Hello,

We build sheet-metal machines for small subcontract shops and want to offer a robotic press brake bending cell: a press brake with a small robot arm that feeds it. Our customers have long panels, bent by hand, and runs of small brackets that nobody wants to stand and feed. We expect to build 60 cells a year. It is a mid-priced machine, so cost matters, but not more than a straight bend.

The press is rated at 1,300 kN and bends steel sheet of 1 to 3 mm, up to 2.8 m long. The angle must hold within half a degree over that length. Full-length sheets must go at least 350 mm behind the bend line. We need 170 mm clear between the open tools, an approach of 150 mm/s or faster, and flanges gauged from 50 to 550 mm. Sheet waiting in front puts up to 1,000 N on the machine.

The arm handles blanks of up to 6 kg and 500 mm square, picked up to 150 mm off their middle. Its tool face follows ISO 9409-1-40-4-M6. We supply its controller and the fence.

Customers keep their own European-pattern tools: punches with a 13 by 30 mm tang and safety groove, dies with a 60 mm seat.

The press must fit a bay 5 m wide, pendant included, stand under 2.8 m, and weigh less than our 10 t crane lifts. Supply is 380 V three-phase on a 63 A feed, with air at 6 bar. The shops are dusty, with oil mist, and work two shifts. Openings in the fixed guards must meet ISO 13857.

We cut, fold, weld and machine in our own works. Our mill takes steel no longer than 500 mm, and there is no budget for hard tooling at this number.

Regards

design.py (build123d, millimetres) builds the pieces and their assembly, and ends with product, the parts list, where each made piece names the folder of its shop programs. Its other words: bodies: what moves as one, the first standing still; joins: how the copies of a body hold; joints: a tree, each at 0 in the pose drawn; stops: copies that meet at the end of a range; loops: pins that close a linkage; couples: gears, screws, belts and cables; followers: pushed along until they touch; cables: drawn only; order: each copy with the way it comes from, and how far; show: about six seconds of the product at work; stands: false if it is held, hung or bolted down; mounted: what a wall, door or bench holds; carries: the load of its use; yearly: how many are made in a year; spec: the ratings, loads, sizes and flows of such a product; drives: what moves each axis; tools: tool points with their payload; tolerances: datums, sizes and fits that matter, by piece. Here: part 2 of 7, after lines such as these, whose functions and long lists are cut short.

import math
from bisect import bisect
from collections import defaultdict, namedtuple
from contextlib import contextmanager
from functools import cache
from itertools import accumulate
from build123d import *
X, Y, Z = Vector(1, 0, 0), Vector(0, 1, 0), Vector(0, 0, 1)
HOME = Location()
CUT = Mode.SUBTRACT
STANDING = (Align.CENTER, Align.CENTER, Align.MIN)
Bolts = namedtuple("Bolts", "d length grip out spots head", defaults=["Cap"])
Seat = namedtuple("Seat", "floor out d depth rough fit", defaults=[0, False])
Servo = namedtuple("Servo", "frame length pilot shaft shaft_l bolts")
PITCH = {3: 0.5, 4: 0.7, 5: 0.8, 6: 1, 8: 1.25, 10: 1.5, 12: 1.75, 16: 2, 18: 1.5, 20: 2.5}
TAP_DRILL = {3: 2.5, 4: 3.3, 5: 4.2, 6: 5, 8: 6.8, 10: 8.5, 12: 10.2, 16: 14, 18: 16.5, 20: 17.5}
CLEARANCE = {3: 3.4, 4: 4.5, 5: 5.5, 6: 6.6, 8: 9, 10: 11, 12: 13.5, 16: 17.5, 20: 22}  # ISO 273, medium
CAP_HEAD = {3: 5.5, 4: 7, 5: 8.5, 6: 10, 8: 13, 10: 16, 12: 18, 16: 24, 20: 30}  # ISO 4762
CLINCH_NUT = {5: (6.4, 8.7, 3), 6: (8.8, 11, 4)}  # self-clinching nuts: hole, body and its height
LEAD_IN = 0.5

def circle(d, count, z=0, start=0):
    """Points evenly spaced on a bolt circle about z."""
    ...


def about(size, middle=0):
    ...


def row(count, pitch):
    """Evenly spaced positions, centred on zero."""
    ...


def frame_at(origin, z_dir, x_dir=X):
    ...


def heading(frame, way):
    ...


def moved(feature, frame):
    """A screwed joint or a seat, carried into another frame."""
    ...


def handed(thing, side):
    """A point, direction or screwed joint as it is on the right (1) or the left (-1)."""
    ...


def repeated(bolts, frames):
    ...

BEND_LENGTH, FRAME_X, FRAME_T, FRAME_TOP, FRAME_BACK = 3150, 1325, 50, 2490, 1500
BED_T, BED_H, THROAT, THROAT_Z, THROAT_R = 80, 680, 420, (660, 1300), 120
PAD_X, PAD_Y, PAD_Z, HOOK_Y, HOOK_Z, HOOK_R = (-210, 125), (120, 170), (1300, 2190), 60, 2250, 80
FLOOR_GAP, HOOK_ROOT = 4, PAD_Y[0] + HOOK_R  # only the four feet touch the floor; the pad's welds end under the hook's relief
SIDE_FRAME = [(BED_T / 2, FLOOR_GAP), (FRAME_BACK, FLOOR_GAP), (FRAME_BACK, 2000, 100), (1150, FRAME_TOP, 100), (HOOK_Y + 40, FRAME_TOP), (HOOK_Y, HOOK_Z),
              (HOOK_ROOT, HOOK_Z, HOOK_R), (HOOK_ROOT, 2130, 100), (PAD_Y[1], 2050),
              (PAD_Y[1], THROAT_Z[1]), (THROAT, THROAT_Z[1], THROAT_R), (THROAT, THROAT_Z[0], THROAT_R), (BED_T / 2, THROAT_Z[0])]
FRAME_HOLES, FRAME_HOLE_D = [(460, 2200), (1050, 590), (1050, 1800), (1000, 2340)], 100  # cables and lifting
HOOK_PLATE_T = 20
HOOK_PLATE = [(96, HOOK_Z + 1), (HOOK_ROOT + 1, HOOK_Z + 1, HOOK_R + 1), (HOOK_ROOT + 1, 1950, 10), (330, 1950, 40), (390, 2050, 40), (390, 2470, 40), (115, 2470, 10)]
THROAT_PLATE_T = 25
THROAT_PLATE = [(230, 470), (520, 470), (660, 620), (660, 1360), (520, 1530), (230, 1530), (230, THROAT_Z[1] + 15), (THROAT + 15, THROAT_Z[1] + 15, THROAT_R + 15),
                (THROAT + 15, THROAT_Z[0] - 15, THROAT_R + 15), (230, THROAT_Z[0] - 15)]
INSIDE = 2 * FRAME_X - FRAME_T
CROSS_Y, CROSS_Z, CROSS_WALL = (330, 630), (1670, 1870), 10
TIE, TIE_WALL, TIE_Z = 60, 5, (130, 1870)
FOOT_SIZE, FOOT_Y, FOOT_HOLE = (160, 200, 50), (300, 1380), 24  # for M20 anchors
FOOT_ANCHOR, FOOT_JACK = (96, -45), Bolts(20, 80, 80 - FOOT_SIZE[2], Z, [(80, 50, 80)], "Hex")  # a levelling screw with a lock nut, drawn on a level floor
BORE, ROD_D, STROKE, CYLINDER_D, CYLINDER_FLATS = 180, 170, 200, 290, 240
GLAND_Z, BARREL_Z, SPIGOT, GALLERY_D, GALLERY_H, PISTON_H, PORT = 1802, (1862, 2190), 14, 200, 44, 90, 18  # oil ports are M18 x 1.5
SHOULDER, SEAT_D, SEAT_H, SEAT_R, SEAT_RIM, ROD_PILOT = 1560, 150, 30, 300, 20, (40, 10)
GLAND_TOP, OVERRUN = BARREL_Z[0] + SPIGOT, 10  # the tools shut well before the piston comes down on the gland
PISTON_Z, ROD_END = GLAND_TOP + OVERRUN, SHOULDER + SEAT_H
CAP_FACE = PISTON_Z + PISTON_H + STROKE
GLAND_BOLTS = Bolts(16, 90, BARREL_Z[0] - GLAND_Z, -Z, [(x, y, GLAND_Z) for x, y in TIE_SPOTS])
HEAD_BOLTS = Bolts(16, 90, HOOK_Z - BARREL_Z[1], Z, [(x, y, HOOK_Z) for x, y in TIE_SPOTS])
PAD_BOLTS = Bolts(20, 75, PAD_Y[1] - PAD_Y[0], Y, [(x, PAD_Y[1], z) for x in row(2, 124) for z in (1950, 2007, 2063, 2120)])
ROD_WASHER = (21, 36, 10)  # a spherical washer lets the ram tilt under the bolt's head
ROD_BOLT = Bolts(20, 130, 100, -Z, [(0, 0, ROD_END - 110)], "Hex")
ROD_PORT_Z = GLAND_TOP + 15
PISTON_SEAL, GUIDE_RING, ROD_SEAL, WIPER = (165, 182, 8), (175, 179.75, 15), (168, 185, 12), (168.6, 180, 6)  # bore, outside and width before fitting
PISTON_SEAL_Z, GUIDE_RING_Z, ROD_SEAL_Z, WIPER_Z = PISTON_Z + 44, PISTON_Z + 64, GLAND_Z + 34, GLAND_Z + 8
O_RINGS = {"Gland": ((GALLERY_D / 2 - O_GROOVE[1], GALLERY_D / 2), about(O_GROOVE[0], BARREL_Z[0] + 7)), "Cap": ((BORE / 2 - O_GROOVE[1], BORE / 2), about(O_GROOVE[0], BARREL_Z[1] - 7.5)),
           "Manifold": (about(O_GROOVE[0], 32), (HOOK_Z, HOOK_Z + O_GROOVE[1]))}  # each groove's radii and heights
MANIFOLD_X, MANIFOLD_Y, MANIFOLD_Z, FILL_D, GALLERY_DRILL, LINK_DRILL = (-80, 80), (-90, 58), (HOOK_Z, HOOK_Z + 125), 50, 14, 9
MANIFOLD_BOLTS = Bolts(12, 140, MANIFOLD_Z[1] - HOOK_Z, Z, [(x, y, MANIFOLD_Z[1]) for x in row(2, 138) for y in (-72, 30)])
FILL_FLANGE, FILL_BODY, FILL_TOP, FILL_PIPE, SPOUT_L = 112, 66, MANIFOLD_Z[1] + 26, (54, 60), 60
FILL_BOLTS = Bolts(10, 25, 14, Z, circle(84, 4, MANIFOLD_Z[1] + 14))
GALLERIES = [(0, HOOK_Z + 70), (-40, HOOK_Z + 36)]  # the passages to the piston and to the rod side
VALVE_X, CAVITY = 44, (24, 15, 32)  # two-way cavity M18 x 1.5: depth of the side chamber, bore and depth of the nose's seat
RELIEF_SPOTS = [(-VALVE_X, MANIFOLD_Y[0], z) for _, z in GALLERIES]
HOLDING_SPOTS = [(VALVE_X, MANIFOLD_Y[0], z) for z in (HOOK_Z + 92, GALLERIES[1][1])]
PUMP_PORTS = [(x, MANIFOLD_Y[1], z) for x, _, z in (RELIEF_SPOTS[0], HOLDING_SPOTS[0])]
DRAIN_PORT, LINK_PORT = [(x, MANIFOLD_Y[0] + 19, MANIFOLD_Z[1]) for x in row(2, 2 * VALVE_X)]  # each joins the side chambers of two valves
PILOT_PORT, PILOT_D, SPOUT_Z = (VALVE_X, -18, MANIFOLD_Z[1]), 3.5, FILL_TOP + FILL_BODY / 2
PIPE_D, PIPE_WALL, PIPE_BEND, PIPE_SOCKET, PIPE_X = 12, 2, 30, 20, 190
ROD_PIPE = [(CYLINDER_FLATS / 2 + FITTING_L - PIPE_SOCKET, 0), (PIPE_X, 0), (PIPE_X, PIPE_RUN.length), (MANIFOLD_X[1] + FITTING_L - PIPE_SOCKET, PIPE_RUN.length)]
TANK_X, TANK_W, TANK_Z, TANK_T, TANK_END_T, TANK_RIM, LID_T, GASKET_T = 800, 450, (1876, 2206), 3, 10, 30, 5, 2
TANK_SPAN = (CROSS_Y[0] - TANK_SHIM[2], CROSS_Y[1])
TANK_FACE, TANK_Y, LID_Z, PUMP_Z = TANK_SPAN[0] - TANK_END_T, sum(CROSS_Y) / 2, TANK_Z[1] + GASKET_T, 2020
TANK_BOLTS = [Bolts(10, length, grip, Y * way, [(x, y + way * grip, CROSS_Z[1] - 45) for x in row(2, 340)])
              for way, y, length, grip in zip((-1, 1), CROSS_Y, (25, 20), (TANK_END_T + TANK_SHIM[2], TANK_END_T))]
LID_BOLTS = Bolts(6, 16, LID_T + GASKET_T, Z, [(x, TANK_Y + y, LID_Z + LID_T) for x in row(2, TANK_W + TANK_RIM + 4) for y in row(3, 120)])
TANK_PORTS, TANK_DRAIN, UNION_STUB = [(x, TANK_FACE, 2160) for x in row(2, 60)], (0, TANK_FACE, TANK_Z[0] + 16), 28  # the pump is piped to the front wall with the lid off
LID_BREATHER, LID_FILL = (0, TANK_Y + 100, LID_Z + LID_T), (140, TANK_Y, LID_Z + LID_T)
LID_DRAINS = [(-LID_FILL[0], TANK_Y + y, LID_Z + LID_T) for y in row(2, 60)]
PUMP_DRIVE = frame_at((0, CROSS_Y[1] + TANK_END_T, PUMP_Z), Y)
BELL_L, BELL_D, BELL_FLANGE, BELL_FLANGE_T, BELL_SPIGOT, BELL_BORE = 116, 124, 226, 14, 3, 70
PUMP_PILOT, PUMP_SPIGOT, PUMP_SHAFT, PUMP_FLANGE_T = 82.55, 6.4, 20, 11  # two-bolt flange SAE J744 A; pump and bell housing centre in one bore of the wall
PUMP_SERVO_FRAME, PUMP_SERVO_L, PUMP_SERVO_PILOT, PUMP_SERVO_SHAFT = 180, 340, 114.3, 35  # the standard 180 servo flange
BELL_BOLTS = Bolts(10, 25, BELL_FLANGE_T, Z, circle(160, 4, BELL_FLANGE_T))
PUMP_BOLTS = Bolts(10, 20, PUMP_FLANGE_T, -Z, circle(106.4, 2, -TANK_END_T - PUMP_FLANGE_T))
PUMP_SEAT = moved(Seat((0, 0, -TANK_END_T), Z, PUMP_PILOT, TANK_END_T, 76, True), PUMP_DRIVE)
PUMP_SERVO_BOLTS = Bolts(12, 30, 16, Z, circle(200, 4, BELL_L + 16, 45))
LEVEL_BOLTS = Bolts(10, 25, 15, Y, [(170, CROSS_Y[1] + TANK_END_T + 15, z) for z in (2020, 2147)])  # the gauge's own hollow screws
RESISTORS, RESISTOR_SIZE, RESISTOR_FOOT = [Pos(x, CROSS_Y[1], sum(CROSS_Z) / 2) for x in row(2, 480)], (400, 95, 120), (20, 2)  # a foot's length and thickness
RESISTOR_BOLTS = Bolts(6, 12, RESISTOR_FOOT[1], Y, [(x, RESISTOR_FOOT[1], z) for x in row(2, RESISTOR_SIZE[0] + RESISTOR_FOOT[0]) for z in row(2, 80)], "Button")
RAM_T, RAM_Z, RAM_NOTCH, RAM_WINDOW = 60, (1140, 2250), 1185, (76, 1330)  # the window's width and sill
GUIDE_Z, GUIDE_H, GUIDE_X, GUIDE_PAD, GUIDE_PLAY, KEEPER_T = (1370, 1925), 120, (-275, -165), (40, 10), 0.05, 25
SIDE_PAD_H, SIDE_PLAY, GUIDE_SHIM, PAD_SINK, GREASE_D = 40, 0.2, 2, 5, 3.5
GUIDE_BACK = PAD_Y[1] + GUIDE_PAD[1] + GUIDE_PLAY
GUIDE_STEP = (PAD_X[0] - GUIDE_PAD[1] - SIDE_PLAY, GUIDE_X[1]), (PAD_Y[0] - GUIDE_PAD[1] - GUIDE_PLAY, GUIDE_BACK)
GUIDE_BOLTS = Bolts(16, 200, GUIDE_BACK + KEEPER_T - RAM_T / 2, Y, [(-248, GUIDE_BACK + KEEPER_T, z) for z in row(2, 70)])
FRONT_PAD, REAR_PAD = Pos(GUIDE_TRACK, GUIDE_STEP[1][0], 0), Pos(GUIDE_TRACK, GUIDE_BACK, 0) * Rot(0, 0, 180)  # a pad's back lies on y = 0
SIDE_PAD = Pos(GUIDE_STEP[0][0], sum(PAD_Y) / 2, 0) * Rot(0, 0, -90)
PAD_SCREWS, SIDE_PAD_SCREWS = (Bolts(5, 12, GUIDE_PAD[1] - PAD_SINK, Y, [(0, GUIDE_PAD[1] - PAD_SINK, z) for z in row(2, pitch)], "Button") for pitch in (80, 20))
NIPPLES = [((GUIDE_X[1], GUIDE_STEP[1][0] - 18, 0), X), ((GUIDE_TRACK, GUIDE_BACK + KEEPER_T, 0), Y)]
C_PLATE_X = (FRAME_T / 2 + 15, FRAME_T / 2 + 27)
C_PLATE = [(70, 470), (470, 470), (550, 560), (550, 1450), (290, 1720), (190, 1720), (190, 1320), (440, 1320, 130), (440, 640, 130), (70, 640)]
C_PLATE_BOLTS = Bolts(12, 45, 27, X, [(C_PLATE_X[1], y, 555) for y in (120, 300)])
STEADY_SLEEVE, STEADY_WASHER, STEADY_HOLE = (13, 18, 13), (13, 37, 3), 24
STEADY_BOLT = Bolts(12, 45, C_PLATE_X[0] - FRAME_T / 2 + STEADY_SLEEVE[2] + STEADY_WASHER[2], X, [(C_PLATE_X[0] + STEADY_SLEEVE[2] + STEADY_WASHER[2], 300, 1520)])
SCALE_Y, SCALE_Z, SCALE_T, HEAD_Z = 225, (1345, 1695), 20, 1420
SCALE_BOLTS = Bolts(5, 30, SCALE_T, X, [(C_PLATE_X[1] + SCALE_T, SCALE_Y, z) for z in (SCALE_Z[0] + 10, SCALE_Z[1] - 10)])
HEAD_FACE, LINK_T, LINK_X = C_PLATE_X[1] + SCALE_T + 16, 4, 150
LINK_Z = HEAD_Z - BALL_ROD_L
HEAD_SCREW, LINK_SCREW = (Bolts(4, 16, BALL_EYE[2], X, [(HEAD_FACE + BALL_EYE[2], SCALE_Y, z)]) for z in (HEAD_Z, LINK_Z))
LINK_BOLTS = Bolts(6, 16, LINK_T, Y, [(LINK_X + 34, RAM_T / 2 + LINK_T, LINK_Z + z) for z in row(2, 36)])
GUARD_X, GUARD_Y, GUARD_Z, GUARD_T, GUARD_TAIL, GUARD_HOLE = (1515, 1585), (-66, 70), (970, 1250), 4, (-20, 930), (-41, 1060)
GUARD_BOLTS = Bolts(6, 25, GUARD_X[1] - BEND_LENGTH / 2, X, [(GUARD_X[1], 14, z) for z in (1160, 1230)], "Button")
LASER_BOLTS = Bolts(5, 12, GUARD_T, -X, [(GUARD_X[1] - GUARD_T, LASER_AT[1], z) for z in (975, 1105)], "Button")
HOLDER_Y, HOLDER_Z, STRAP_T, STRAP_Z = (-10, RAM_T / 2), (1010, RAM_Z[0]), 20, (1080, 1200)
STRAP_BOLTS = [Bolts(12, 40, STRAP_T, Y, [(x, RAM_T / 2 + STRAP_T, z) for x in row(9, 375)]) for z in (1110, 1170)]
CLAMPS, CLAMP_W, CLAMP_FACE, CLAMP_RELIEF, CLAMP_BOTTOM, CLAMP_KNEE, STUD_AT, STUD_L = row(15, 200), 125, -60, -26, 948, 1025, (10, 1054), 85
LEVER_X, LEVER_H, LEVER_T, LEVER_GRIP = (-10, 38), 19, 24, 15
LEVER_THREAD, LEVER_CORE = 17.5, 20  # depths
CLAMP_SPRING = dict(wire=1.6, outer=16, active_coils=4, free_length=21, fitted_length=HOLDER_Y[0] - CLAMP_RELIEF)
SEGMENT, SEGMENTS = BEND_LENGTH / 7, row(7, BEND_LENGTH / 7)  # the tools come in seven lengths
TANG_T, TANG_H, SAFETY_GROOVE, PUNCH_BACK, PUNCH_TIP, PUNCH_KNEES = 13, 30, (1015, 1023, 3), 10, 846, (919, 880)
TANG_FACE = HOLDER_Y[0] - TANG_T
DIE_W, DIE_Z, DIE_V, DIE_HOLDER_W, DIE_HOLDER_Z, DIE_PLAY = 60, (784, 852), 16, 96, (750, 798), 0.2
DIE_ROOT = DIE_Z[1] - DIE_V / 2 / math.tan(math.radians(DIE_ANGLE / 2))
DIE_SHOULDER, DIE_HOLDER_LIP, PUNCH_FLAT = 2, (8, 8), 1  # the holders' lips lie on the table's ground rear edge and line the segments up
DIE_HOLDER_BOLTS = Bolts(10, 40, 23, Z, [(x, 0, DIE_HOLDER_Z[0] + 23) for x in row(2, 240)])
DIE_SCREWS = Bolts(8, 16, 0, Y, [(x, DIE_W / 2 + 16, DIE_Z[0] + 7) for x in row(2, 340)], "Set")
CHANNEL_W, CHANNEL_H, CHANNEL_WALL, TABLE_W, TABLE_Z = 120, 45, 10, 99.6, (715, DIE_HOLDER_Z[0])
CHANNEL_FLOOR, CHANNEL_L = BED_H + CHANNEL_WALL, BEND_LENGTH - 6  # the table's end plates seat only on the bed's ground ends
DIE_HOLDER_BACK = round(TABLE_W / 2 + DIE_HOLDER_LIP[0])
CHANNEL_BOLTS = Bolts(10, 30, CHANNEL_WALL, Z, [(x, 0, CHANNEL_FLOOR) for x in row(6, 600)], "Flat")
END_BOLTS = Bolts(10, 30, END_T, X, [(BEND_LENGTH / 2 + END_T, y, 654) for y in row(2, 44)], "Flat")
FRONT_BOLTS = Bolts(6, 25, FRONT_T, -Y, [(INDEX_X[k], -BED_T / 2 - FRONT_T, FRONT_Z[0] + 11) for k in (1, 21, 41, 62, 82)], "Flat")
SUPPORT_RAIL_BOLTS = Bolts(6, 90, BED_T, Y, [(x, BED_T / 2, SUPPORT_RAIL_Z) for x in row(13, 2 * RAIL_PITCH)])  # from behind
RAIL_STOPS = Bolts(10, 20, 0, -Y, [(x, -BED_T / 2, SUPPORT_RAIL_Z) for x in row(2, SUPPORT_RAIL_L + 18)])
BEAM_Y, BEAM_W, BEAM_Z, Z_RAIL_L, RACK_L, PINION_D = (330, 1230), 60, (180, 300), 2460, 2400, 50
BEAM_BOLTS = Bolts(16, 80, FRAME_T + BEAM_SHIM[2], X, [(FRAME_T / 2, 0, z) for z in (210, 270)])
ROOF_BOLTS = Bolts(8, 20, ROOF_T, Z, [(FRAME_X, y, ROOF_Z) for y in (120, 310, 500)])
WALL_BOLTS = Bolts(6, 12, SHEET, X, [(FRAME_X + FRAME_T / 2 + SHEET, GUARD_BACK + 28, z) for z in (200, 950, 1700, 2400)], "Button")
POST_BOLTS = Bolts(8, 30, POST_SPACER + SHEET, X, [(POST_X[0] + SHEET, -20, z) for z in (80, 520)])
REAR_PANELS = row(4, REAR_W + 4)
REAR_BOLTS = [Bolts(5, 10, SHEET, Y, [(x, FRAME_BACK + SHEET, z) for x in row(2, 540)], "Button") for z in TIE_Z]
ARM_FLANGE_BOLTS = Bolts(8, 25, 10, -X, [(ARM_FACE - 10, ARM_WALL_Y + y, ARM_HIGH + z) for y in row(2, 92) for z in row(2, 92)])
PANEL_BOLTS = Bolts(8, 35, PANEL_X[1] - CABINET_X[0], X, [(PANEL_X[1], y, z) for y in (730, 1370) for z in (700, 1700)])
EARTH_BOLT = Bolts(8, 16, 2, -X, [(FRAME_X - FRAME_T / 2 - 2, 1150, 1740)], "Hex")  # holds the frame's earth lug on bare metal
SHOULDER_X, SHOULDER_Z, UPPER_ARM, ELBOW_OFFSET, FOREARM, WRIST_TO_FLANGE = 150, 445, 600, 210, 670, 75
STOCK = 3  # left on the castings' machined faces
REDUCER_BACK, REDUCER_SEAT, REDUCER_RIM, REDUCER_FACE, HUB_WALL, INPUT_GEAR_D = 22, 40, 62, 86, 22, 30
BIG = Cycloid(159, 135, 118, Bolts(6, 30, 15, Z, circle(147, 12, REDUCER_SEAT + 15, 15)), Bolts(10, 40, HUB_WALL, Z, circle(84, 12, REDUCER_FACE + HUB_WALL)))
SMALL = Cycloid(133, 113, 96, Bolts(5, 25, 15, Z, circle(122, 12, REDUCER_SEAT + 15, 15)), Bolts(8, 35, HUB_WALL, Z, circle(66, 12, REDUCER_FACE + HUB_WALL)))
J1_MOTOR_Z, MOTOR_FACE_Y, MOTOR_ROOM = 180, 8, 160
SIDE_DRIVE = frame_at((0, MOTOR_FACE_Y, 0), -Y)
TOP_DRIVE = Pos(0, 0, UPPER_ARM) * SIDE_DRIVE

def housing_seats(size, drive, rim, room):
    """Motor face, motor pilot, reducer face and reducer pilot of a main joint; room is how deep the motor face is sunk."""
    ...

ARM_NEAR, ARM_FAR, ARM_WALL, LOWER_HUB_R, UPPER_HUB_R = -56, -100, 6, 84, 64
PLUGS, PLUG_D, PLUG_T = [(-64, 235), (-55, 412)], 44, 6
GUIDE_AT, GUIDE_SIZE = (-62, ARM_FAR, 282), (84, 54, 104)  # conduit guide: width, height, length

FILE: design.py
GUIDE_SCREWS = Bolts(5, 12, 6, -Y, [(GUIDE_AT[0] + x, ARM_FAR - 6, GUIDE_AT[2] + z) for x, z in ((-30, 0), (30, 0))])
ARM_SEATS = [moved(s, drive) for size, drive, hub in ((BIG, SIDE_DRIVE, LOWER_HUB_R), (SMALL, TOP_DRIVE, UPPER_HUB_R)) for s in (
    Seat((0, 0, REDUCER_FACE), -Z, size.output, REDUCER_FACE - MOTOR_FACE_Y + ARM_NEAR, 0, True),
    Seat((0, 0, REDUCER_FACE + HUB_WALL), Z, 2 * hub + 6, STOCK))] + [Seat((x, ARM_NEAR - PLUG_T - 3, z), Y, PLUG_D, PLUG_T + 3, PLUG_D - 2 * STOCK, True) for x, z in PLUGS]

# ---- Arm: wrist drives. A strain wave unit lies along z, its flange on z = 0 and its output toward +z.
Wave = namedtuple("Wave", "flange flange_t pilot back output face bore output_bolts")
J4_WAVE = Wave(110, 12, 86, 22, 80, 30, 29, Bolts(5, 20, 10, Z, circle(46, 8, 40)))
J5_WAVE = Wave(90, 8, 70, 0, 54, 23, 0, Bolts(4, 16, 8, Z, circle(28, 8, 31)))
J6_WAVE = Wave(72, 8, 54, 22, 44, 20, 0, Bolts(3, 12, 6, Z, circle(35, 8, 26, 22.5)))
WAVE_RATIO, OUTPUT_PILOT = 80, 2  # wrist housing and tool flange centre on the outputs of J5 and J6
WRIST_SERVO = Servo(60, 100, 50, 14, 27, Bolts(4, 16, 8, -Z, circle(70, 4, -8, 45)))
# To tension its belt, the J4 motor shifts 0.75 each way in its own flange holes, and the J5 motor 1.2 in the forearm's
BELT_MOTOR_HOLE, J4_SHIFT_HOLE, J5_SHIFT_HOLE, J4_WASHER, J5_WASHER = WRIST_SERVO.pilot + 3, 5.5, 6.4, (4.3, 9, 0.8), (4.3, 12, 1)
J4_MOTOR_BOLTS = moved(WRIST_SERVO.bolts, Pos(0, 0, -J4_WASHER[2]))._replace(grip=WRIST_SERVO.bolts.grip + J4_WASHER[2])
HAND_SERVO = Servo(40, 82, 30, 8, 18, Bolts(3, 12, 5, -Z, circle(46, 4, -5, 45)))
SMALL_PULLEY, J4_PULLEY, J5_PULLEY, J5_MOTOR_PULLEY, BELT_W, BELT_T = 35, 56, 48, 30, 9, 2

# ---- Arm: elbow housing
J3_BOSS_R, BARREL_R, BARREL_X, BARREL_WALL, BARREL_MOUTH = 75, 76, (96, 322), 8, 116
NECK_Y, NECK_WALL = (-32, 34), 7
NECK = [(20, -20), (52, -54), (262, 140), (262, 175), (100, 175), (100, 130, 30), (20, 70)]
NECK_ROOM = [(92, -5, 3), (232, 124, 6), (156, 124, 6), (156, 160), (112, 160), (108, 122, 6), (54, 82, 3), (88, 36, 30)]
NECK_RIB = [(-72, 12), (-54, 74, 20), (-24, 114, 20), (100, 130), (100, 40)]
NECK_PORT, NECK_PORT_D = (140, 86), 30
USER_BOX = dict(x=(26, 84), y=(-30, 22), z=(92, 130))
J3_PAD_X, J3_PAD_Y, J3_PAD_H = (-80, -62), (-24, 0), 76
J3_PAD_TAPS = Bolts(6, 6, 0, -X, [(J3_PAD_X[0], sum(J3_PAD_Y) / 2, z) for z in row(3, 26)])
J4_WEB_X, J4_SEAT_X, J4_MOTOR_AT, LOBE_R, LOBE_X = (162, 174), 300, (122, -109.5, ELBOW_OFFSET - 10), 44, (122, 170)
J4_BELT_X, J4_SHAFT_D, J4_SHAFT_BORE, J4_BEARING = 141, 35, 28, (35, 47, 7)
J4_SPACER = (35.2, 38.5, 15)
J4_SLEEVE, J4_SLEEVE_Z = (22, 25), (J4_BELT_X - 13 - J4_SEAT_X, J4_WAVE.face + J4_WAVE.output_bolts.grip)  # it turns with the forearm and keeps the cables off the fast shaft
J4_DRIVE = frame_at((J4_SEAT_X, 0, ELBOW_OFFSET), X, Y)
J4_MOTOR = frame_at(J4_MOTOR_AT, X, Y)
J4_CAP = frame_at((BARREL_X[0], 0, ELBOW_OFFSET), -X, Y)
J4_CASE_BOLTS = Bolts(4, 25, J4_WAVE.flange_t, Z, circle(100, 8, J4_WAVE.flange_t, 22.5))
CAP_T, CAP_BOSS_D, CAP_HOLE = 8, 76, 46
CAP_BOLTS = Bolts(4, 12, 4, Z, circle(134, 6, 4, 30))
ELBOW_SEATS = housing_seats(SMALL, SIDE_DRIVE, 2 * J3_BOSS_R + 6, STOCK + 3) + [
    moved(Seat((0, 0, 0), Z, J4_WAVE.flange + 4, BARREL_X[1] - J4_SEAT_X, J4_WAVE.pilot - 2 * STOCK), J4_DRIVE),
    moved(Seat((0, 0, -J4_WAVE.back - 1), Z, J4_WAVE.pilot, J4_WAVE.back + 1, J4_WAVE.pilot - 2 * STOCK, True), J4_DRIVE),
    moved(Seat((0, 0, 0), Z, 2 * BARREL_R + 2, STOCK, BARREL_MOUTH), J4_CAP),
    Seat((J4_WEB_X[0] + J4_BEARING[2], 0, ELBOW_OFFSET), -X, J4_BEARING[1], J4_BEARING[2], 41, True),
    moved(Seat((0, 0, 9), -Z, BELT_MOTOR_HOLE, 9, WRIST_SERVO.pilot - 2 * STOCK), J4_MOTOR)]

# ---- Arm: forearm, about the wrist centre; rows along x (x, y0, y1, z0, z1, fullness)
FOREARM_FACE = J4_SEAT_X + J4_WAVE.face - FOREARM
FOREARM_ROWS = [(FOREARM_FACE - 5, -60, 60, -60, 60, 2), (-318, -54, 56, -55, 57, 2.4), (-280, -52, 56, -48, 54, 3.5), (-210, -52, 56, -46, 52, 4), (-104, -52, 56, -46, 48, 4)]
FOREARM_WALL, FOREARM_MOUTH, FORK_GAP, NEAR_FACE, FAR_FACE, COVER_T = 6, 60, 41, 60, -56, 2.5
NEAR_CHEEK = [(-322, -52, 12), (-140, -50, 200), (-50, -62, 100), (54, -52, 48), (54, 48, 48), (-160, 70, 500), (-322, 62, 12)]
FAR_CHEEK = [(-290, -42, 12), (-140, -44, 200), (-40, -50, 100), (48, -46, 44), (48, 46, 44), (-290, 46, 12)]
NEAR_COVER_H, FAR_COVER_H, J5_MOTOR_X, J5_MOTOR_WALL, J5_SEAT_Y, J5_BELT_Y = 22, 18, -214.8, 12, 52, 70
NEAR_COVER_BOLTS = Bolts(4, 25, NEAR_COVER_H - 4, Y, [(x, NEAR_FACE + NEAR_COVER_H - 4, z) for x, z in ((-311, -42), (-311, 52), (-225, -43), (-225, 59), (-140, -43.5), (-140, 61), (-66, -51), (-66, 50))])
FAR_COVER_BOLTS = Bolts(4, 25, FAR_COVER_H - 3, -Y, [(x, FAR_FACE - FAR_COVER_H + 3, z) for x, z in ((-280, -26), (-280, 30), (-125, -34), (-125, 36), (-42, -38), (-42, 37))])
AIR_EXIT = (-70, FAR_FACE - FAR_COVER_H, 14)
FAR_WINDOW = dict(x=(-262, -142), z=(-33, 33))
J4_OUTPUT = frame_at((J4_SEAT_X - FOREARM, 0, 0), X, Y)
J5_DRIVE = frame_at((0, J5_SEAT_Y + J5_WAVE.flange_t, 0), -Y)
J5_MOTOR = frame_at((J5_MOTOR_X, NEAR_FACE - J5_MOTOR_WALL, 0), Y)
J5_CASE_BOLTS = Bolts(4, 16, J5_WAVE.flange_t, -Z, circle(81, 6))
J5_MOTOR_BOLTS = Bolts(4, 20, J5_MOTOR_WALL + J5_WASHER[2], Z, circle(70, 4, J5_MOTOR_WALL + J5_WASHER[2], 45))
PIVOT_BEARING, PIVOT_SPIGOT, PIVOT_FLANGE, PIVOT_FLANGE_T, PIVOT_BORE = (30, 42, 7), 44, 66, 4, 22
PIVOT = frame_at((0, FAR_FACE, 0), -Y)
PIVOT_BOLTS = Bolts(4, 12, PIVOT_FLANGE_T, Z, circle(55, 4, PIVOT_FLANGE_T, 45), "Button")
FOREARM_SEATS = [
    Seat((FOREARM_FACE, 0, 0), -X, J4_WAVE.output, 5, J4_SLEEVE[1] - 2 * STOCK, True),
    Seat((FOREARM_FACE + J4_WAVE.output_bolts.grip, 0, 0), -X, J4_SLEEVE[1], J4_WAVE.output_bolts.grip, J4_SLEEVE[1] - 2 * STOCK, True),
    Seat((0, J5_SEAT_Y, 0), Y, J5_WAVE.flange + 2, NEAR_FACE - J5_SEAT_Y, J5_WAVE.pilot - 2 * STOCK),
    Seat((0, FORK_GAP - 1, 0), Y, J5_WAVE.pilot, J5_SEAT_Y - FORK_GAP + 1, J5_WAVE.pilot - 2 * STOCK, True),
    Seat((J5_MOTOR_X, NEAR_FACE - J5_MOTOR_WALL - 1, 0), Y, BELT_MOTOR_HOLE, J5_MOTOR_WALL + 1, WRIST_SERVO.pilot - 2 * STOCK),
    Seat((0, 1 - FORK_GAP, 0), -Y, PIVOT_SPIGOT, 1 - FORK_GAP - FAR_FACE, PIVOT_SPIGOT - 2 * STOCK, True)]

# ---- Arm: wrist housing and gripper, along x from the wrist centre
WRIST_R, WRIST_TAIL_R, WRIST_TAIL, WRIST_ROOM_R, WRIST_HALF, WRIST_BOSS_R, J6_SEAT_X = 39, 35, -84, 28, 39, 32, 40
J6_DRIVE = frame_at((J6_SEAT_X, 0, 0), X, Y)
J6_MOTOR = J6_DRIVE * Pos(0, 0, -J6_WAVE.back)
J6_CASE_BOLTS = Bolts(3, 16, J6_WAVE.flange_t, Z, circle(64, 6, J6_WAVE.flange_t, 30))
WRIST_SEATS = [
    Seat((J6_SEAT_X, 0, 0), X, 2 * WRIST_R + 4, STOCK, J6_WAVE.pilot - 2 * STOCK),
    Seat((J6_SEAT_X - 16, 0, 0), X, J6_WAVE.pilot, 16, J6_WAVE.pilot - 2 * STOCK, True),
    Seat((0, WRIST_HALF, 0), Y, 2 * WRIST_BOSS_R + 4, STOCK),
    Seat((0, -WRIST_HALF, 0), -Y, 2 * WRIST_BOSS_R + 4, STOCK, 32),
    Seat((0, WRIST_HALF - OUTPUT_PILOT, 0), Y, J5_WAVE.output, OUTPUT_PILOT, 0, True),
    Seat((0, WRIST_HALF - OUTPUT_PILOT - J5_WAVE.output_bolts.grip, 0), -Y, 38, 2 * WRIST_HALF - OUTPUT_PILOT - J5_WAVE.output_bolts.grip, 0),
    Seat((0, PIVOT_BEARING[2] - WRIST_HALF, 0), -Y, PIVOT_BEARING[1], PIVOT_BEARING[2], 38, True)]
FLANGE_D, FLANGE_PILOT, FLANGE_PILOT_L, FLANGE_CIRCLE, TOOL_SPIGOT = 50, 25, 6, 40, 4  # ISO 9409-1-40-4-M6
TOOL_PIN, TOOL_PIN_D, TOOL_PIN_L = (0, FLANGE_CIRCLE / 2, WRIST_TO_FLANGE - J6_SEAT_X), 6, 16
TOOL_BOLTS = Bolts(6, 16, 8, Z, circle(FLANGE_CIRCLE, 4, WRIST_TO_FLANGE - J6_SEAT_X + 8, 45))
BRACKET_X, BRACKET_W, BRACKET_H, BRACKET_END, BRACKET_WINDOWS = (WRIST_TO_FLANGE, 205), 46, 62, 10, [(WRIST_TO_FLANGE + TOOL_BOLTS.grip, 138), (148, 195)]
GRIPPER_X, GRIPPER_W, GRIPPER_H, JAW_L, JAW_STROKE, FINGER_TIP, FINGER_W, FINGER_T = (205, 272), 60, 76, 12, 10, 345, 40, 22
GRIPPER_BOLTS = Bolts(5, 20, BRACKET_END, -X, [(BRACKET_X[1] - BRACKET_END, y, 0) for y in row(2, 20)])
FINGER_X = GRIPPER_X[1] + JAW_L
FINGER_BOLTS = Bolts(5, 20, 12, X, [(FINGER_X + 12, y, FINGER_T / 2) for y in row(2, 20)])
GRIP_PAD, GRIP_TEETH = (40, 4, 1), (4, 0.6)  # a hardened pad's length, thickness and how far it stands proud; its teeth's pitch and depth
GRIP_PAD_BOLTS = Bolts(4, 12, GRIP_PAD[1] - GRIP_TEETH[1], -Z, [(FINGER_TIP - GRIP_PAD[0] / 2 + x, 0, GRIP_TEETH[1]) for x in row(2, 20)], "Flat")


# ======== Features that many pieces share


def block(x, y, z, mode=Mode.ADD):
    with Locations((min(x), min(y), min(z))):
        Box(abs(x[1] - x[0]), abs(y[1] - y[0]), abs(z[1] - z[0]), align=Align.MIN, mode=mode)


def rounds(spots, way, d, length, mode=Mode.ADD):
    """A cylinder from each spot, along way."""
    with Locations(*[Plane(Vector(p), z_dir=way) for p in spots]):
        Cylinder(d / 2, length, align=STANDING, mode=mode)


def cones(spots, way, d0, d1, length, mode=Mode.ADD):
    with Locations(*[Plane(Vector(p), z_dir=way) for p in spots]):
        Cone(d0 / 2, d1 / 2, length, align=STANDING, mode=mode)


def holes(spots, way, d, depth):
    rounds(spots, way, d, depth, CUT)


def clear(bolts, depth=None, sunk=0):
    """Clearance holes of a screwed joint, with their countersinks, or counterbores sunk so deep."""
    holes(bolts.spots, -bolts.out, CLEARANCE[bolts.d], depth or bolts.grip)
    if bolts.head == "Flat":
        cones(bolts.spots, -bolts.out, 2.24 * bolts.d, bolts.d, 0.62 * bolts.d, CUT)
    if sunk:
        holes(bolts.spots, bolts.out, math.ceil(CAP_HEAD[bolts.d] + 0.9), sunk)


def mouths(bolts):
    return [Vector(p) - bolts.out * bolts.grip for p in bolts.spots]


def thread_depth(bolts):
    return math.ceil(bolts.length - bolts.grip + 1.5 * PITCH[bolts.d])


def tap(bolts, through=0):
    """Tapped holes of a screwed joint: through so much metal, or blind with the core drilled on."""
    holes(mouths(bolts), -bolts.out, bolts.d, through or thread_depth(bolts))
    if not through:
        holes(mouths(bolts), -bolts.out, TAP_DRILL[bolts.d], thread_depth(bolts) + 2 * PITCH[bolts.d])


def clinch(bolts, t):
    """The holes for a screwed joint's clinch nuts."""
    holes(mouths(bolts), -bolts.out, CLINCH_NUT[bolts.d][0], t)


def bore(*seats):
    for s in seats:
        holes([s.floor], s.out, s.d, s.depth)
        if s.fit:
            cones([Vector(s.floor) + s.out * (s.depth - LEAD_IN)], s.out, s.d, s.d + 2 * LEAD_IN, LEAD_IN, CUT)


def outline(corners):
    """A flat face through corners (u, v) or (u, v, radius)."""
    spots, runs = [Vector(c[0], c[1]) for c in corners], []
    for k, corner in enumerate(corners):
        here = spots[k]
        arrive, leave = (here - spots[k - 1]).normalized(), (spots[(k + 1) % len(spots)] - here).normalized()
        back = corner[2] * math.tan(math.radians(arrive.get_angle(leave)) / 2) if len(corner) > 2 else 0
        runs.append((here - arrive * back, arrive, here + leave * back))
    edges = []
    for (a, arrive, b), following in zip(runs, runs[1:] + runs[:1]):
        if (b - a).length > 1e-6:
            edges.append(Edge.make_tangent_arc(a, arrive, b))
        if (following[0] - b).length > 1e-6:
            edges.append(Edge.make_line(b, following[0]))
    return Face(Wire(edges))


def oblong(u, v, radius=0):
    return [(u[0], v[0], radius), (u[1], v[0], radius), (u[1], v[1], radius), (u[0], v[1], radius)]


def inset(corners, by):
    """The corners of an anticlockwise outline, moved inward."""
    spots, result = [Vector(c[0], c[1]) for c in corners], []
    for k, corner in enumerate(corners):
        arrive, leave = (spots[k] - spots[k - 1]).normalized(), (spots[(k + 1) % len(spots)] - spots[k]).normalized()
        spot = spots[k] + Z.cross(arrive + leave) * (by / (1 + arrive.dot(leave)))
        radius = corner[2] if len(corner) > 2 else 0
        result.append((spot.X, spot.Y, max(radius - math.copysign(by, arrive.cross(leave).Z), 0)))
    return result


def prism(axis, span, corners, mode=Mode.ADD):
    """An outline extruded along an axis; its corners are (y, z) for X, (x, z) for Y and (x, y) for Z."""
    plane = {"X": Plane.YZ.offset(span[0]), "Y": Plane.XZ.offset(-span[0]), "Z": Plane.XY.offset(span[0])}[axis]
    extrude(plane * outline(corners), span[1] - span[0], dir={"X": X, "Y": Y, "Z": Z}[axis], mode=mode)


def turned(corners, mode=Mode.ADD, at=HOME):
    """A half section (r, z) revolved about z."""
    revolve(at * (Plane.XZ * outline(corners)), Axis(at.position, heading(at, Z)), mode=mode)


def folded(path, t, radius=None):
    """The section of a sheet that is folded along path, with the metal on the path's left."""
    spots, radius = [Vector(*p) for p in path], radius or t
    ways = [(b - a).normalized() for a, b in zip(spots, spots[1:])]
    near, far = [], []
    for spot, arrive, leave in zip(spots, ways[:1] + ways, ways + ways[-1:]):
        turn = arrive.cross(leave).Z
        other = spot + Z.cross(arrive + leave) * (t / (1 + arrive.dot(leave)))
        near.append((spot.X, spot.Y, radius + t * (turn > 0)))
        far.append((other.X, other.Y, radius + t * (turn < 0)))
    return [near[0][:2], *near[1:-1], near[-1][:2], far[-1][:2], *far[-2:0:-1], far[0][:2]]


def lip(a, b, outside, toward, reach, t):
    """A square flange, folded away from the outside, on a sheet whose outer face ends at a to b; it stands 2 t further toward."""
    plane = Plane(Vector(a), x_dir=toward, z_dir=toward.cross(-outside))
    run = Vector(b) - Vector(a)
    extrude(plane * outline(folded([(0, 0), (2 * t, 0), (2 * t, reach)], t)), run.length, dir=run.normalized())


def left_hand(piece):
    return mirror(piece, about=Plane.YZ)


def section(x, y0, y1, z0, z1, n):
    """A rounded outline across x. n: 2 an ellipse, 6 nearly square."""
    edges = []
    for side in (1, -1):
        turns = [k * math.pi / 400 for k in range(401)]
        fine = [Vector(x, (y0 + y1) / 2 + (y1 - y0) / 2 * math.copysign(abs(math.cos(t)) ** (2 / n), math.cos(t)),
                       (z0 + z1) / 2 + side * (z1 - z0) / 2 * (math.sin(t) ** (2 / n) if 0 < k < 400 else 0)) for k, t in enumerate(turns)]
        run = [0, *accumulate((b - a).length for a, b in zip(fine, fine[1:]))]
        marks = [(bisect(run, run[-1] * k / 12) - 1, run[-1] * k / 12) for k in range(1, 12)]
        spots = [fine[0], *(fine[i] + (fine[i + 1] - fine[i]) * ((s - run[i]) / (run[i + 1] - run[i])) for i, s in marks), fine[-1]]
        edges.append(Edge.make_spline(spots, [Z * (way * side * run[-1] / 12) for way in (1, -1)], parameters=list(range(13)), scale=False))
    return Wire(edges)


def between(rows, x):
    """The row at x, on curves that pass through the given rows and never overshoot them."""
    rates = [[(v - u) / (b[0] - a[0]) for u, v in zip(a, b)] for a, b in zip(rows, rows[1:])]
    slopes = [rates[0], *([2 * p * q / (p + q) if p * q > 0 else 0 for p, q in zip(a, b)] for a, b in zip(rates, rates[1:])), rates[-1]]
    k = min(max(bisect([r[0] for r in rows], x) - 1, 0), len(rows) - 2)
    h = rows[k + 1][0] - rows[k][0]
    t = (x - rows[k][0]) / h
    return [(1 + 2 * t) * (1 - t) ** 2 * a + t * (1 - t) ** 2 * h * p + t * t * (3 - 2 * t) * b + t * t * (t - 1) * h * q for a, b, p, q in zip(rows[k], rows[k + 1], slopes[k], slopes[k + 1])]


def flowing(rows, wall=0, span=None, at=Plane.XY, count=12):
    """A smooth body along x through rows (x, y0, y1, z0, z1, fullness); with a wall, the room inside it."""
    start, end = span or (rows[0][0], rows[-1][0])
    laid = [between(rows, start + (end - start) * k / (count - 1)) for k in range(count)]
    return Solid.make_loft([at * section(x, y0 + wall, y1 - wall, z0 + wall, z1 - wall, n) for x, y0, y1, z0, z1, n in laid], ruled=wall > 0)


# ======== Press frame


def at_frame(bolts):
    """A joint of the right side, sized from the side frame's middle."""
    return moved(bolts, Pos(-FRAME_X, 0, 0))


def at_both_sides(bolts):
    right = moved(bolts, Pos(FRAME_X, 0, 0))
    return right, handed(right, -1)


def side_frame(openings, *tapped):
    with BuildPart() as frame:
        prism("X", about(FRAME_T), SIDE_FRAME)
        holes([(-FRAME_T / 2, y, z) for y, z in openings], X, FRAME_HOLE_D, FRAME_T)
        clear(repeated(BEAM_BOLTS, [Pos(0, y, 0) for y in BEAM_Y]))
        for bolts in (C_PLATE_BOLTS, STEADY_BOLT, at_frame(ROOF_BOLTS), at_frame(WALL_BOLTS), *tapped):
            tap(bolts)
    return frame.part


def make_right_frame():
    return side_frame(FRAME_HOLES, at_frame(PANEL_BOLTS), at_frame(EARTH_BOLT))


def make_left_frame():
    """It lacks the cabinet's two cable holes, so that no hand reaches through it to the backgauge."""
    return left_hand(side_frame(FRAME_HOLES[::3]))


def make_bed():
    with BuildPart() as bed:
        block(about(BEND_LENGTH), about(BED_T), (FLOOR_GAP, BED_H))
        clear(SUPPORT_RAIL_BOLTS)
        for bolts in (CHANNEL_BOLTS, FRONT_BOLTS, RAIL_STOPS, END_BOLTS, handed(END_BOLTS, -1), POST_BOLTS, handed(POST_BOLTS, -1)):
            tap(bolts)
    return bed.part


def make_cylinder_pad():
    with BuildPart() as pad:
        block(PAD_X, PAD_Y, PAD_Z)
        clear(PAD_BOLTS)
    return pad.part


def make_throat_plate():
    with BuildPart() as plate:
        prism("X", about(THROAT_PLATE_T), THROAT_PLATE)
    return plate.part


def make_hook_plate():
    """Any of the four takes the flange of the pendant's arm."""
    with BuildPart() as plate:
        prism("X", about(HOOK_PLATE_T), HOOK_PLATE)
        holes([(-HOOK_PLATE_T / 2, y, z) for _, y, z in ARM_FLANGE_BOLTS.spots], X, ARM_FLANGE_BOLTS.d, HOOK_PLATE_T)
    return plate.part


def box_tube(span, y, z, wall, radius):
    prism("X", span, oblong(y, z, radius))
    prism("X", span, inset(oblong(y, z, radius), wall), CUT)


def make_crossmember():
    with BuildPart() as tube:
        box_tube(about(INSIDE), CROSS_Y, CROSS_Z, CROSS_WALL, 2 * CROSS_WALL)
        for bolts in TANK_BOLTS:
            tap(repeated(bolts, [Pos(x, 0, 0) for x in row(2, 2 * TANK_X)]), through=CROSS_WALL)
        tap(repeated(RESISTOR_BOLTS, RESISTORS), through=CROSS_WALL)
    return tube.part


def make_rear_tie():
    with BuildPart() as tube:
        box_tube(about(INSIDE), (FRAME_BACK - TIE, FRAME_BACK), about(TIE), TIE_WALL, 2 * TIE_WALL)
        tap(repeated(REAR_BOLTS[0], [Pos(x, 0, -TIE_Z[0]) for x in REAR_PANELS]), through=TIE_WALL)
    return tube.part


def make_foot():
    length, width, height = FOOT_SIZE
    with BuildPart() as foot:
        prism("Z", (0, height), [(0, -width / 2), (length, -width / 2, 20), (length, width / 2, 20), (0, width / 2)])
        holes([(*FOOT_ANCHOR, 0)], Z, FOOT_HOLE, height)
        tap(FOOT_JACK, through=height)
    return foot.part


def make_levelling_nut():
    with BuildPart() as nut:
        with BuildSketch():
            RegularPolygon(15, 6, major_radius=False)
            Circle(10, mode=CUT)
        extrude(amount=18)
    return nut.part


# ======== Cylinders and power units


def groove(r, z, depth, width):
    """The corners of a square groove in a round face, going up; depth is outward if positive."""
    return [(r, z), (r + depth, z), (r + depth, z + width), (r, z + width)]


OUTER, SEAT_SAG = CYLINDER_D / 2, SEAT_R - math.sqrt(SEAT_R ** 2 - (SEAT_D / 2) ** 2)
BARREL = [(GALLERY_D / 2 + 1, BARREL_Z[0]), (OUTER, BARREL_Z[0]), (OUTER, BARREL_Z[1]), (BORE / 2 + 1, BARREL_Z[1]), (BORE / 2, BARREL_Z[1] - 3),
          (BORE / 2, BARREL_Z[0] + GALLERY_H), (GALLERY_D / 2, BARREL_Z[0] + GALLERY_H), (GALLERY_D / 2, BARREL_Z[0] + 2)]
GLAND = [(ROD_D / 2 + 1, GLAND_Z), (OUTER, GLAND_Z), (OUTER, BARREL_Z[0]), (GALLERY_D / 2 - 0.03, BARREL_Z[0]), (GALLERY_D / 2 - 0.03, GLAND_TOP - LEAD_IN), (GALLERY_D / 2 - LEAD_IN, GLAND_TOP),
         (ROD_D / 2 + 1, GLAND_TOP), (ROD_D / 2 + 0.05, GLAND_TOP - 2), *groove(ROD_D / 2 + 0.05, ROD_SEAL_Z, (ROD_SEAL[1] - ROD_D) / 2 - 0.05, ROD_SEAL[2])[::-1],
         *groove(ROD_D / 2 + 0.05, WIPER_Z, (WIPER[1] - ROD_D) / 2 - 0.05, WIPER[2])[::-1], (ROD_D / 2 + 0.05, GLAND_Z + 1)]
CYLINDER_CAP = [(FILL_D / 2, CAP_FACE), (BORE / 2 - 1, CAP_FACE), (BORE / 2 - 0.03, CAP_FACE + 1), (BORE / 2 - 0.03, BARREL_Z[1]), (OUTER, BARREL_Z[1]), (OUTER, HOOK_Z), (FILL_D / 2, HOOK_Z)]
PISTON_R = BORE / 2 - 0.3
PISTON_ROD = [(0, ROD_END - ROD_PILOT[1]), (ROD_PILOT[0] / 2 - 1, ROD_END - ROD_PILOT[1]), (ROD_PILOT[0] / 2 - 0.04, ROD_END - ROD_PILOT[1] + 1), (ROD_PILOT[0] / 2 - 0.04, ROD_END), (ROD_D / 2 - 2, ROD_END), (ROD_D / 2, ROD_END + 6), (ROD_D / 2, PISTON_Z), (PISTON_R, PISTON_Z),
              *groove(PISTON_R, PISTON_SEAL_Z, PISTON_SEAL[0] / 2 - PISTON_R, PISTON_SEAL[2]), *groove(PISTON_R, GUIDE_RING_Z, GUIDE_RING[0] / 2 - PISTON_R, GUIDE_RING[2]),
              (PISTON_R, PISTON_Z + PISTON_H - 1), (PISTON_R - 1, PISTON_Z + PISTON_H), (0, PISTON_Z + PISTON_H)]
BELL = [(BELL_BORE / 2, -BELL_SPIGOT), (PUMP_PILOT / 2 - LEAD_IN, -BELL_SPIGOT), (PUMP_PILOT / 2 - 0.02, LEAD_IN - BELL_SPIGOT), (PUMP_PILOT / 2 - 0.02, 0),
        (BELL_FLANGE / 2 - 22, 0), (BELL_FLANGE / 2 - 22, BELL_FLANGE_T), (BELL_D / 2 + 4, BELL_FLANGE_T), (BELL_D / 2 + 4, BELL_L - BELL_FLANGE_T), (BELL_FLANGE / 2, BELL_L - BELL_FLANGE_T),
        (BELL_FLANGE / 2, BELL_L), (PUMP_SERVO_PILOT / 2 + LEAD_IN, BELL_L), (PUMP_SERVO_PILOT / 2, BELL_L - LEAD_IN), (PUMP_SERVO_PILOT / 2, BELL_FLANGE_T), (BELL_BORE / 2, BELL_FLANGE_T)]


def o_ring_groove(name):
    turned(oblong(*O_RINGS[name]), CUT)


def four_flats(z):
    block(about(CYLINDER_FLATS), about(CYLINDER_FLATS), z, Mode.INTERSECT)


def port(spot, way, depth=0, d=10.2):
    """An M18 x 1.5 oil port, and the passage that runs on from it."""
    holes([spot], way, PORT, 15)
    holes([spot], way, TAP_DRILL[PORT], 18)
    if depth:
        holes([spot], way, d, depth)

def make_cylinder_barrel():
    with BuildPart() as barrel:
        turned(BARREL)
        four_flats(BARREL_Z)
        for bolts in (GLAND_BOLTS, HEAD_BOLTS, PAD_BOLTS):
            tap(bolts)
        for side in (1, -1):
            holes([(side * CYLINDER_FLATS / 2, 0, ROD_PORT_Z)], X * -side, PORT, 24)
    return barrel.part


def make_cylinder_gland():
    with BuildPart() as gland:
        turned(GLAND)
        four_flats((GLAND_Z, GLAND_TOP))
        o_ring_groove("Gland")
        clear(GLAND_BOLTS)
    return gland.part


def make_cylinder_cap():
    with BuildPart() as cap:
        turned(CYLINDER_CAP)
        four_flats((CAP_FACE, HOOK_Z))
        o_ring_groove("Cap")
        clear(HEAD_BOLTS)
        tap(MANIFOLD_BOLTS)
    return cap.part


def make_piston_rod():
    with BuildPart() as rod:
        turned(PISTON_ROD)
        tap(ROD_BOLT)
    return rod.part


def rod_seat(z, mode):
    """Half of the spherical seat: the ball's centre lies up in the rod."""
    with BuildPart() as seat:
        turned(oblong((ROD_PILOT[0] / 2, SEAT_D / 2), z))
        with Locations((0, 0, SHOULDER + SEAT_RIM - SEAT_SAG + SEAT_R)):
            Sphere(SEAT_R, rotation=(0, 0, 0), mode=mode)
    return seat.part


def make_seat_cup():
    return rod_seat((SHOULDER, SHOULDER + SEAT_RIM + 1), CUT)


def make_seat_ball():
    return rod_seat((SHOULDER, ROD_END), Mode.INTERSECT)


def make_manifold():
    (left, right), (front, back), top, (chamber, nose, floor) = MANIFOLD_X, MANIFOLD_Y, MANIFOLD_Z[1], CAVITY
    rod_y, rod_z = GALLERIES[1]
    with BuildPart() as manifold:
        block(MANIFOLD_X, MANIFOLD_Y, MANIFOLD_Z)
        holes([(0, 0, top)], -Z, FILL_D, top - HOOK_Z)
        o_ring_groove("Manifold")
        for y, z in GALLERIES:
            port((left, y, z), X, right - left, GALLERY_DRILL)
            port((right, y, z), -X)
        for spot in RELIEF_SPOTS + HOLDING_SPOTS:
            port(spot, Y, rod_y + 2 - front if spot[2] == rod_z else back - front)
            holes([spot], Y, TAP_DRILL[PORT], chamber)
            holes([spot], Y, nose, floor)
        for spot in PUMP_PORTS:
            port(spot, -Y)
        for spot in (DRAIN_PORT, LINK_PORT):
            port(spot, -Z, top - rod_z, LINK_DRILL)
        holes([PILOT_PORT], -Z, PILOT_D, top - PUMP_PORTS[1][2])
        clear(MANIFOLD_BOLTS)
        tap(FILL_BOLTS)
    return manifold.part


def make_rod_pipe():
    with BuildPart() as pipe:
        with BuildLine() as path:
            FilletPolyline(*ROD_PIPE, radius=PIPE_BEND)
        with BuildSketch(Plane.YZ.offset(ROD_PIPE[0][0])):
            Circle(PIPE_D / 2)
            Circle(PIPE_D / 2 - PIPE_WALL, mode=CUT)
        sweep(path=path.wire())
    return pipe.part


def make_tank_shell():
    half, (low, high) = TANK_W / 2, TANK_Z
    with BuildPart() as shell:
        prism("Y", TANK_SPAN, folded([(-half - TANK_RIM, high - TANK_T), (-half, high - TANK_T), (-half, low), (half, low), (half, high - TANK_T), (half + TANK_RIM, high - TANK_T)], TANK_T))
        clinch(LID_BOLTS, TANK_T)
    return shell.part


def tank_end(y):
    prism("Y", y, oblong(about(TANK_W + 2 * TANK_RIM), (CROSS_Z[1] - 70, TANK_Z[1]), 6))


def make_tank_front():
    with BuildPart() as wall:
        tank_end((TANK_FACE, TANK_SPAN[0]))
        holes([*TANK_PORTS, TANK_DRAIN], Y, PORT, TANK_END_T)
        clear(TANK_BOLTS[0])
    return wall.part


def make_tank_back():
    with BuildPart() as wall:
        tank_end((CROSS_Y[1], CROSS_Y[1] + TANK_END_T))
        clear(TANK_BOLTS[1])
        bore(PUMP_SEAT)
        for bolts in (moved(BELL_BOLTS, PUMP_DRIVE), moved(PUMP_BOLTS, PUMP_DRIVE), LEVEL_BOLTS):
            tap(bolts, through=TANK_END_T)
    return wall.part


LID = oblong(about(TANK_W + 2 * TANK_RIM), (TANK_FACE, TANK_SPAN[1] + TANK_END_T), 6)


def make_tank_gasket():
    with BuildPart() as gasket:
        prism("Z", (TANK_Z[1], LID_Z), LID)
        prism("Z", (TANK_Z[1], LID_Z), oblong(about(TANK_W - 2 * TANK_T), TANK_SPAN, 6), CUT)
        clear(LID_BOLTS)
    return gasket.part


def make_tank_lid():
    with BuildPart() as lid:
        prism("Z", (LID_Z, LID_Z + LID_T), LID)
        clear(LID_BOLTS)
        holes([*LID_DRAINS, LID_BREATHER], -Z, PORT, LID_T)
        holes([LID_FILL], -Z, FILL_PIPE[1] + 0.2, LID_T)
    return lid.part


def make_fill_pipe():
    with BuildPart() as pipe:
        turned(oblong([d / 2 for d in FILL_PIPE], (TANK_Z[0] + 50, LID_Z + 40)))
    return pipe.part


def make_bell_housing():
    with BuildPart() as bell:
        turned(BELL)
        clear(BELL_BOLTS)
        tap(PUMP_SERVO_BOLTS, through=BELL_FLANGE_T)
    return bell.part


# ======== Ram, clamps and tools


def make_ram():
    (low, high), end, (width, sill) = RAM_Z, BEND_LENGTH / 2, RAM_WINDOW
    with BuildPart() as ram:
        prism("Y", about(RAM_T), [(-end, low), (end, low), (end, SHOULDER), (RAM_NOTCH, SHOULDER, 30), (RAM_NOTCH, high), (-RAM_NOTCH, high), (-RAM_NOTCH, SHOULDER, 30), (-end, SHOULDER)])
        for x in row(2, 2 * FRAME_X):
            prism("Y", about(RAM_T), oblong(about(width, x), (sill, ROD_BOLT.spots[0][2] + ROD_WASHER[2]), 12), CUT)
        for bolts in at_both_sides(ROD_BOLT):
            clear(bolts, depth=SHOULDER - ROD_BOLT.spots[0][2])
        for bolts in (GUARD_BOLTS, handed(GUARD_BOLTS, -1), STRAP_BOLTS[1], *at_both_sides(LINK_BOLTS), *at_both_sides(repeated(GUIDE_BOLTS, [Pos(0, 0, z) for z in GUIDE_Z]))):
            tap(bolts)
    return ram.part


def grease_way(spot, out, depth=KEEPER_T):
    """The M6 seat of a grease nipple, and the passage on from it."""
    holes([spot], -out, 6, 8)
    holes([spot], -out, TAP_DRILL[6], depth)


def make_guide_block():
    with BuildPart() as guide:
        block(GUIDE_X, (RAM_T / 2, GUIDE_BACK - GUIDE_SHIM), about(GUIDE_H))
        block(*GUIDE_STEP, about(GUIDE_H), CUT)
        clear(GUIDE_BOLTS)
        tap(moved(PAD_SCREWS, FRONT_PAD))
        tap(moved(SIDE_PAD_SCREWS, SIDE_PAD))
        grease_way(*NIPPLES[0], 32)
        holes([FRONT_PAD.position], -Y, GREASE_D, 18)
    return guide.part


def make_guide_shim():
    with BuildPart() as shim:
        block((GUIDE_X[0], GUIDE_STEP[0][0]), (GUIDE_BACK - GUIDE_SHIM, GUIDE_BACK), about(GUIDE_H))
        clear(GUIDE_BOLTS)
    return shim.part


def make_guide_keeper():
    with BuildPart() as keeper:
        block(GUIDE_X, (GUIDE_BACK, GUIDE_BACK + KEEPER_T), about(GUIDE_H))
        clear(GUIDE_BOLTS)
        tap(moved(PAD_SCREWS, REAR_PAD))
        grease_way(*NIPPLES[1])
    return keeper.part


def make_guide_pad():
    with BuildPart() as pad:
        block(about(GUIDE_PAD[0]), (0, GUIDE_PAD[1]), about(GUIDE_H))
        clear(PAD_SCREWS, sunk=PAD_SINK)
        holes([(0, 0, 0)], Y, GREASE_D, GUIDE_PAD[1])
    return pad.part


def make_side_pad():
    with BuildPart() as pad:
        block(about(GUIDE_PAD[0]), (0, GUIDE_PAD[1]), about(SIDE_PAD_H))
        clear(SIDE_PAD_SCREWS, sunk=PAD_SINK)
    return pad.part


def make_c_plate():
    with BuildPart() as plate:
        prism("X", C_PLATE_X, C_PLATE)
        clear(C_PLATE_BOLTS)
        holes(mouths(STEADY_BOLT), X, STEADY_HOLE, STEADY_BOLT.grip)
        tap(SCALE_BOLTS, through=C_PLATE_X[1] - C_PLATE_X[0])
    return plate.part


def make_scale_link():
    back, face = RAM_T / 2, HEAD_FACE - LINK_T
    with BuildPart() as link:
        prism("Z", about(60, LINK_Z), folded([(face, SCALE_Y + 20), (face, 186), (LINK_X, 186), (LINK_X, back), (LINK_X + 50, back)], LINK_T))
        tap(LINK_SCREW, through=LINK_T)
        clear(LINK_BOLTS)
    return link.part


def make_guard_bracket():
    (inner, outer), (front, back), (low, high), (tail_y, tail_z) = GUARD_X, GUARD_Y, GUARD_Z, GUARD_TAIL
    with BuildPart() as bracket:
        prism("Z", (tail_z, high), folded([(inner, -RAM_T / 2 - 1), (inner, front), (outer, front), (outer, back)], GUARD_T))
        block((inner, outer - 3 * GUARD_T), GUARD_Y, (tail_z, low), CUT)
        prism("X", GUARD_X, [(front, tail_z), (tail_y, tail_z), (front + 3 * GUARD_T, low), (front, low)], CUT)
        holes([(inner, *GUARD_HOLE)], X, 7, GUARD_T)
        clear(GUARD_BOLTS)
        clear(LASER_BOLTS)
    return bracket.part


def make_left_guard_bracket():
    return left_hand(make_guard_bracket())


def make_punch_holder():
    with BuildPart() as holder:
        block(about(BEND_LENGTH), HOLDER_Y, HOLDER_Z)
        tap(STRAP_BOLTS[0])
        holes([(x + STUD_AT[0], HOLDER_Y[0], STUD_AT[1]) for x in CLAMPS], Y, 10, HOLDER_Y[1] - HOLDER_Y[0])
    return holder.part


def make_holder_strap():
    with BuildPart() as strap:
        block(about(BEND_LENGTH), (RAM_T / 2, RAM_T / 2 + STRAP_T), STRAP_Z)
        for bolts in STRAP_BOLTS:
            clear(bolts)
    return strap.part


JAW_HEEL, JAW_TOE, JAW_TONGUE = (1115, RAM_Z[0] - 0.5), (SAFETY_GROOVE[1], HOLDER_Z[0] + TANG_H - 2), (SAFETY_GROOVE[0] + 1, SAFETY_GROOVE[1], 2.5)
JAW_CURVE = [(CLAMP_FACE, CLAMP_KNEE), (CLAMP_FACE + 7, (CLAMP_KNEE + CLAMP_BOTTOM) / 2), (CLAMP_RELIEF - 6, CLAMP_BOTTOM)]


def make_clamp_jaw():
    with BuildPart() as jaw:
        with BuildSketch(Plane.YZ):
            with BuildLine():
                ThreePointArc(*JAW_CURVE)
                Polyline(JAW_CURVE[-1], (CLAMP_RELIEF, CLAMP_BOTTOM), (CLAMP_RELIEF, JAW_HEEL[1]), (CLAMP_FACE, JAW_HEEL[1]), JAW_CURVE[0])
            make_face()
        extrude(amount=CLAMP_W / 2, both=True)
        block(about(CLAMP_W), (CLAMP_RELIEF, HOLDER_Y[0]), JAW_HEEL)
        block(about(CLAMP_W), (CLAMP_RELIEF, TANG_FACE), JAW_TOE)
        block(about(CLAMP_W), (CLAMP_RELIEF, TANG_FACE + JAW_TONGUE[2]), JAW_TONGUE[:2])
        holes([(STUD_AT[0], CLAMP_FACE, STUD_AT[1])], Y, CLEARANCE[10], CLAMP_RELIEF - CLAMP_FACE)
    return jaw.part


def make_clamp_lever():
    with BuildPart() as lever:
        prism("Z", (0, LEVER_T), oblong(LEVER_X, about(LEVER_H), 3))
        holes([(0, 0, 0)], Z, 10, LEVER_THREAD)
        holes([(0, 0, 0)], Z, TAP_DRILL[10], LEVER_CORE)
    return lever.part


def make_clamp_stud():
    with BuildPart() as stud:
        rounds([(0, 0, 0)], -Z, 10, STUD_L)
    return stud.part


def make_clamp_spring():
    outer = CLAMP_SPRING["outer"] / 2
    return round_piece(oblong((outer - CLAMP_SPRING["wire"], outer), (0, CLAMP_SPRING["fitted_length"])))


PUNCH = [(-PUNCH_FLAT / 2, PUNCH_TIP), (PUNCH_FLAT / 2, PUNCH_TIP), (PUNCH_BACK, PUNCH_KNEES[1]), (PUNCH_BACK, HOLDER_Z[0]), (HOLDER_Y[0], HOLDER_Z[0]), (HOLDER_Y[0], HOLDER_Z[0] + TANG_H), (TANG_FACE, HOLDER_Z[0] + TANG_H), (TANG_FACE, PUNCH_KNEES[0])]


def make_punch():
    with BuildPart() as punch:
        prism("X", about(SEGMENT), PUNCH)
        block(about(SEGMENT), (TANG_FACE, TANG_FACE + SAFETY_GROOVE[2]), SAFETY_GROOVE[:2], CUT)
    return punch.part


def make_die():
    (left, right), (low, top) = about(DIE_W), DIE_Z
    with BuildPart() as die:
        prism("X", about(SEGMENT), [(left, low), (right, low), (right, top), (DIE_V / 2, top, DIE_SHOULDER), (0, DIE_ROOT), (-DIE_V / 2, top, DIE_SHOULDER), (left, top)])
    return die.part


def make_die_holder():
    with BuildPart() as holder:
        block(about(SEGMENT), (-DIE_HOLDER_W / 2, DIE_HOLDER_BACK), DIE_HOLDER_Z)
        block(about(SEGMENT), (TABLE_W / 2, DIE_HOLDER_BACK), (DIE_HOLDER_Z[0] - DIE_HOLDER_LIP[1], DIE_HOLDER_Z[0]))
        block(about(SEGMENT), (-DIE_W / 2, DIE_W / 2 + DIE_PLAY), (DIE_Z[0], DIE_HOLDER_Z[1]), CUT)
        clear(DIE_HOLDER_BOLTS, sunk=11)
        holes([(x, DIE_W / 2, z) for x, _, z in DIE_SCREWS.spots], Y, DIE_SCREWS.d, DIE_HOLDER_BACK - DIE_W / 2)
    return holder.part


# ======== Crowning table


def make_crowning_channel():
    with BuildPart() as channel:
        block(about(CHANNEL_L), about(CHANNEL_W), (BED_H, BED_H + CHANNEL_H))
        block(about(CHANNEL_L), about(CHANNEL_W - 2 * CHANNEL_WALL), (CHANNEL_FLOOR, BED_H + CHANNEL_H), CUT)
        clear(CHANNEL_BOLTS)
    return channel.part
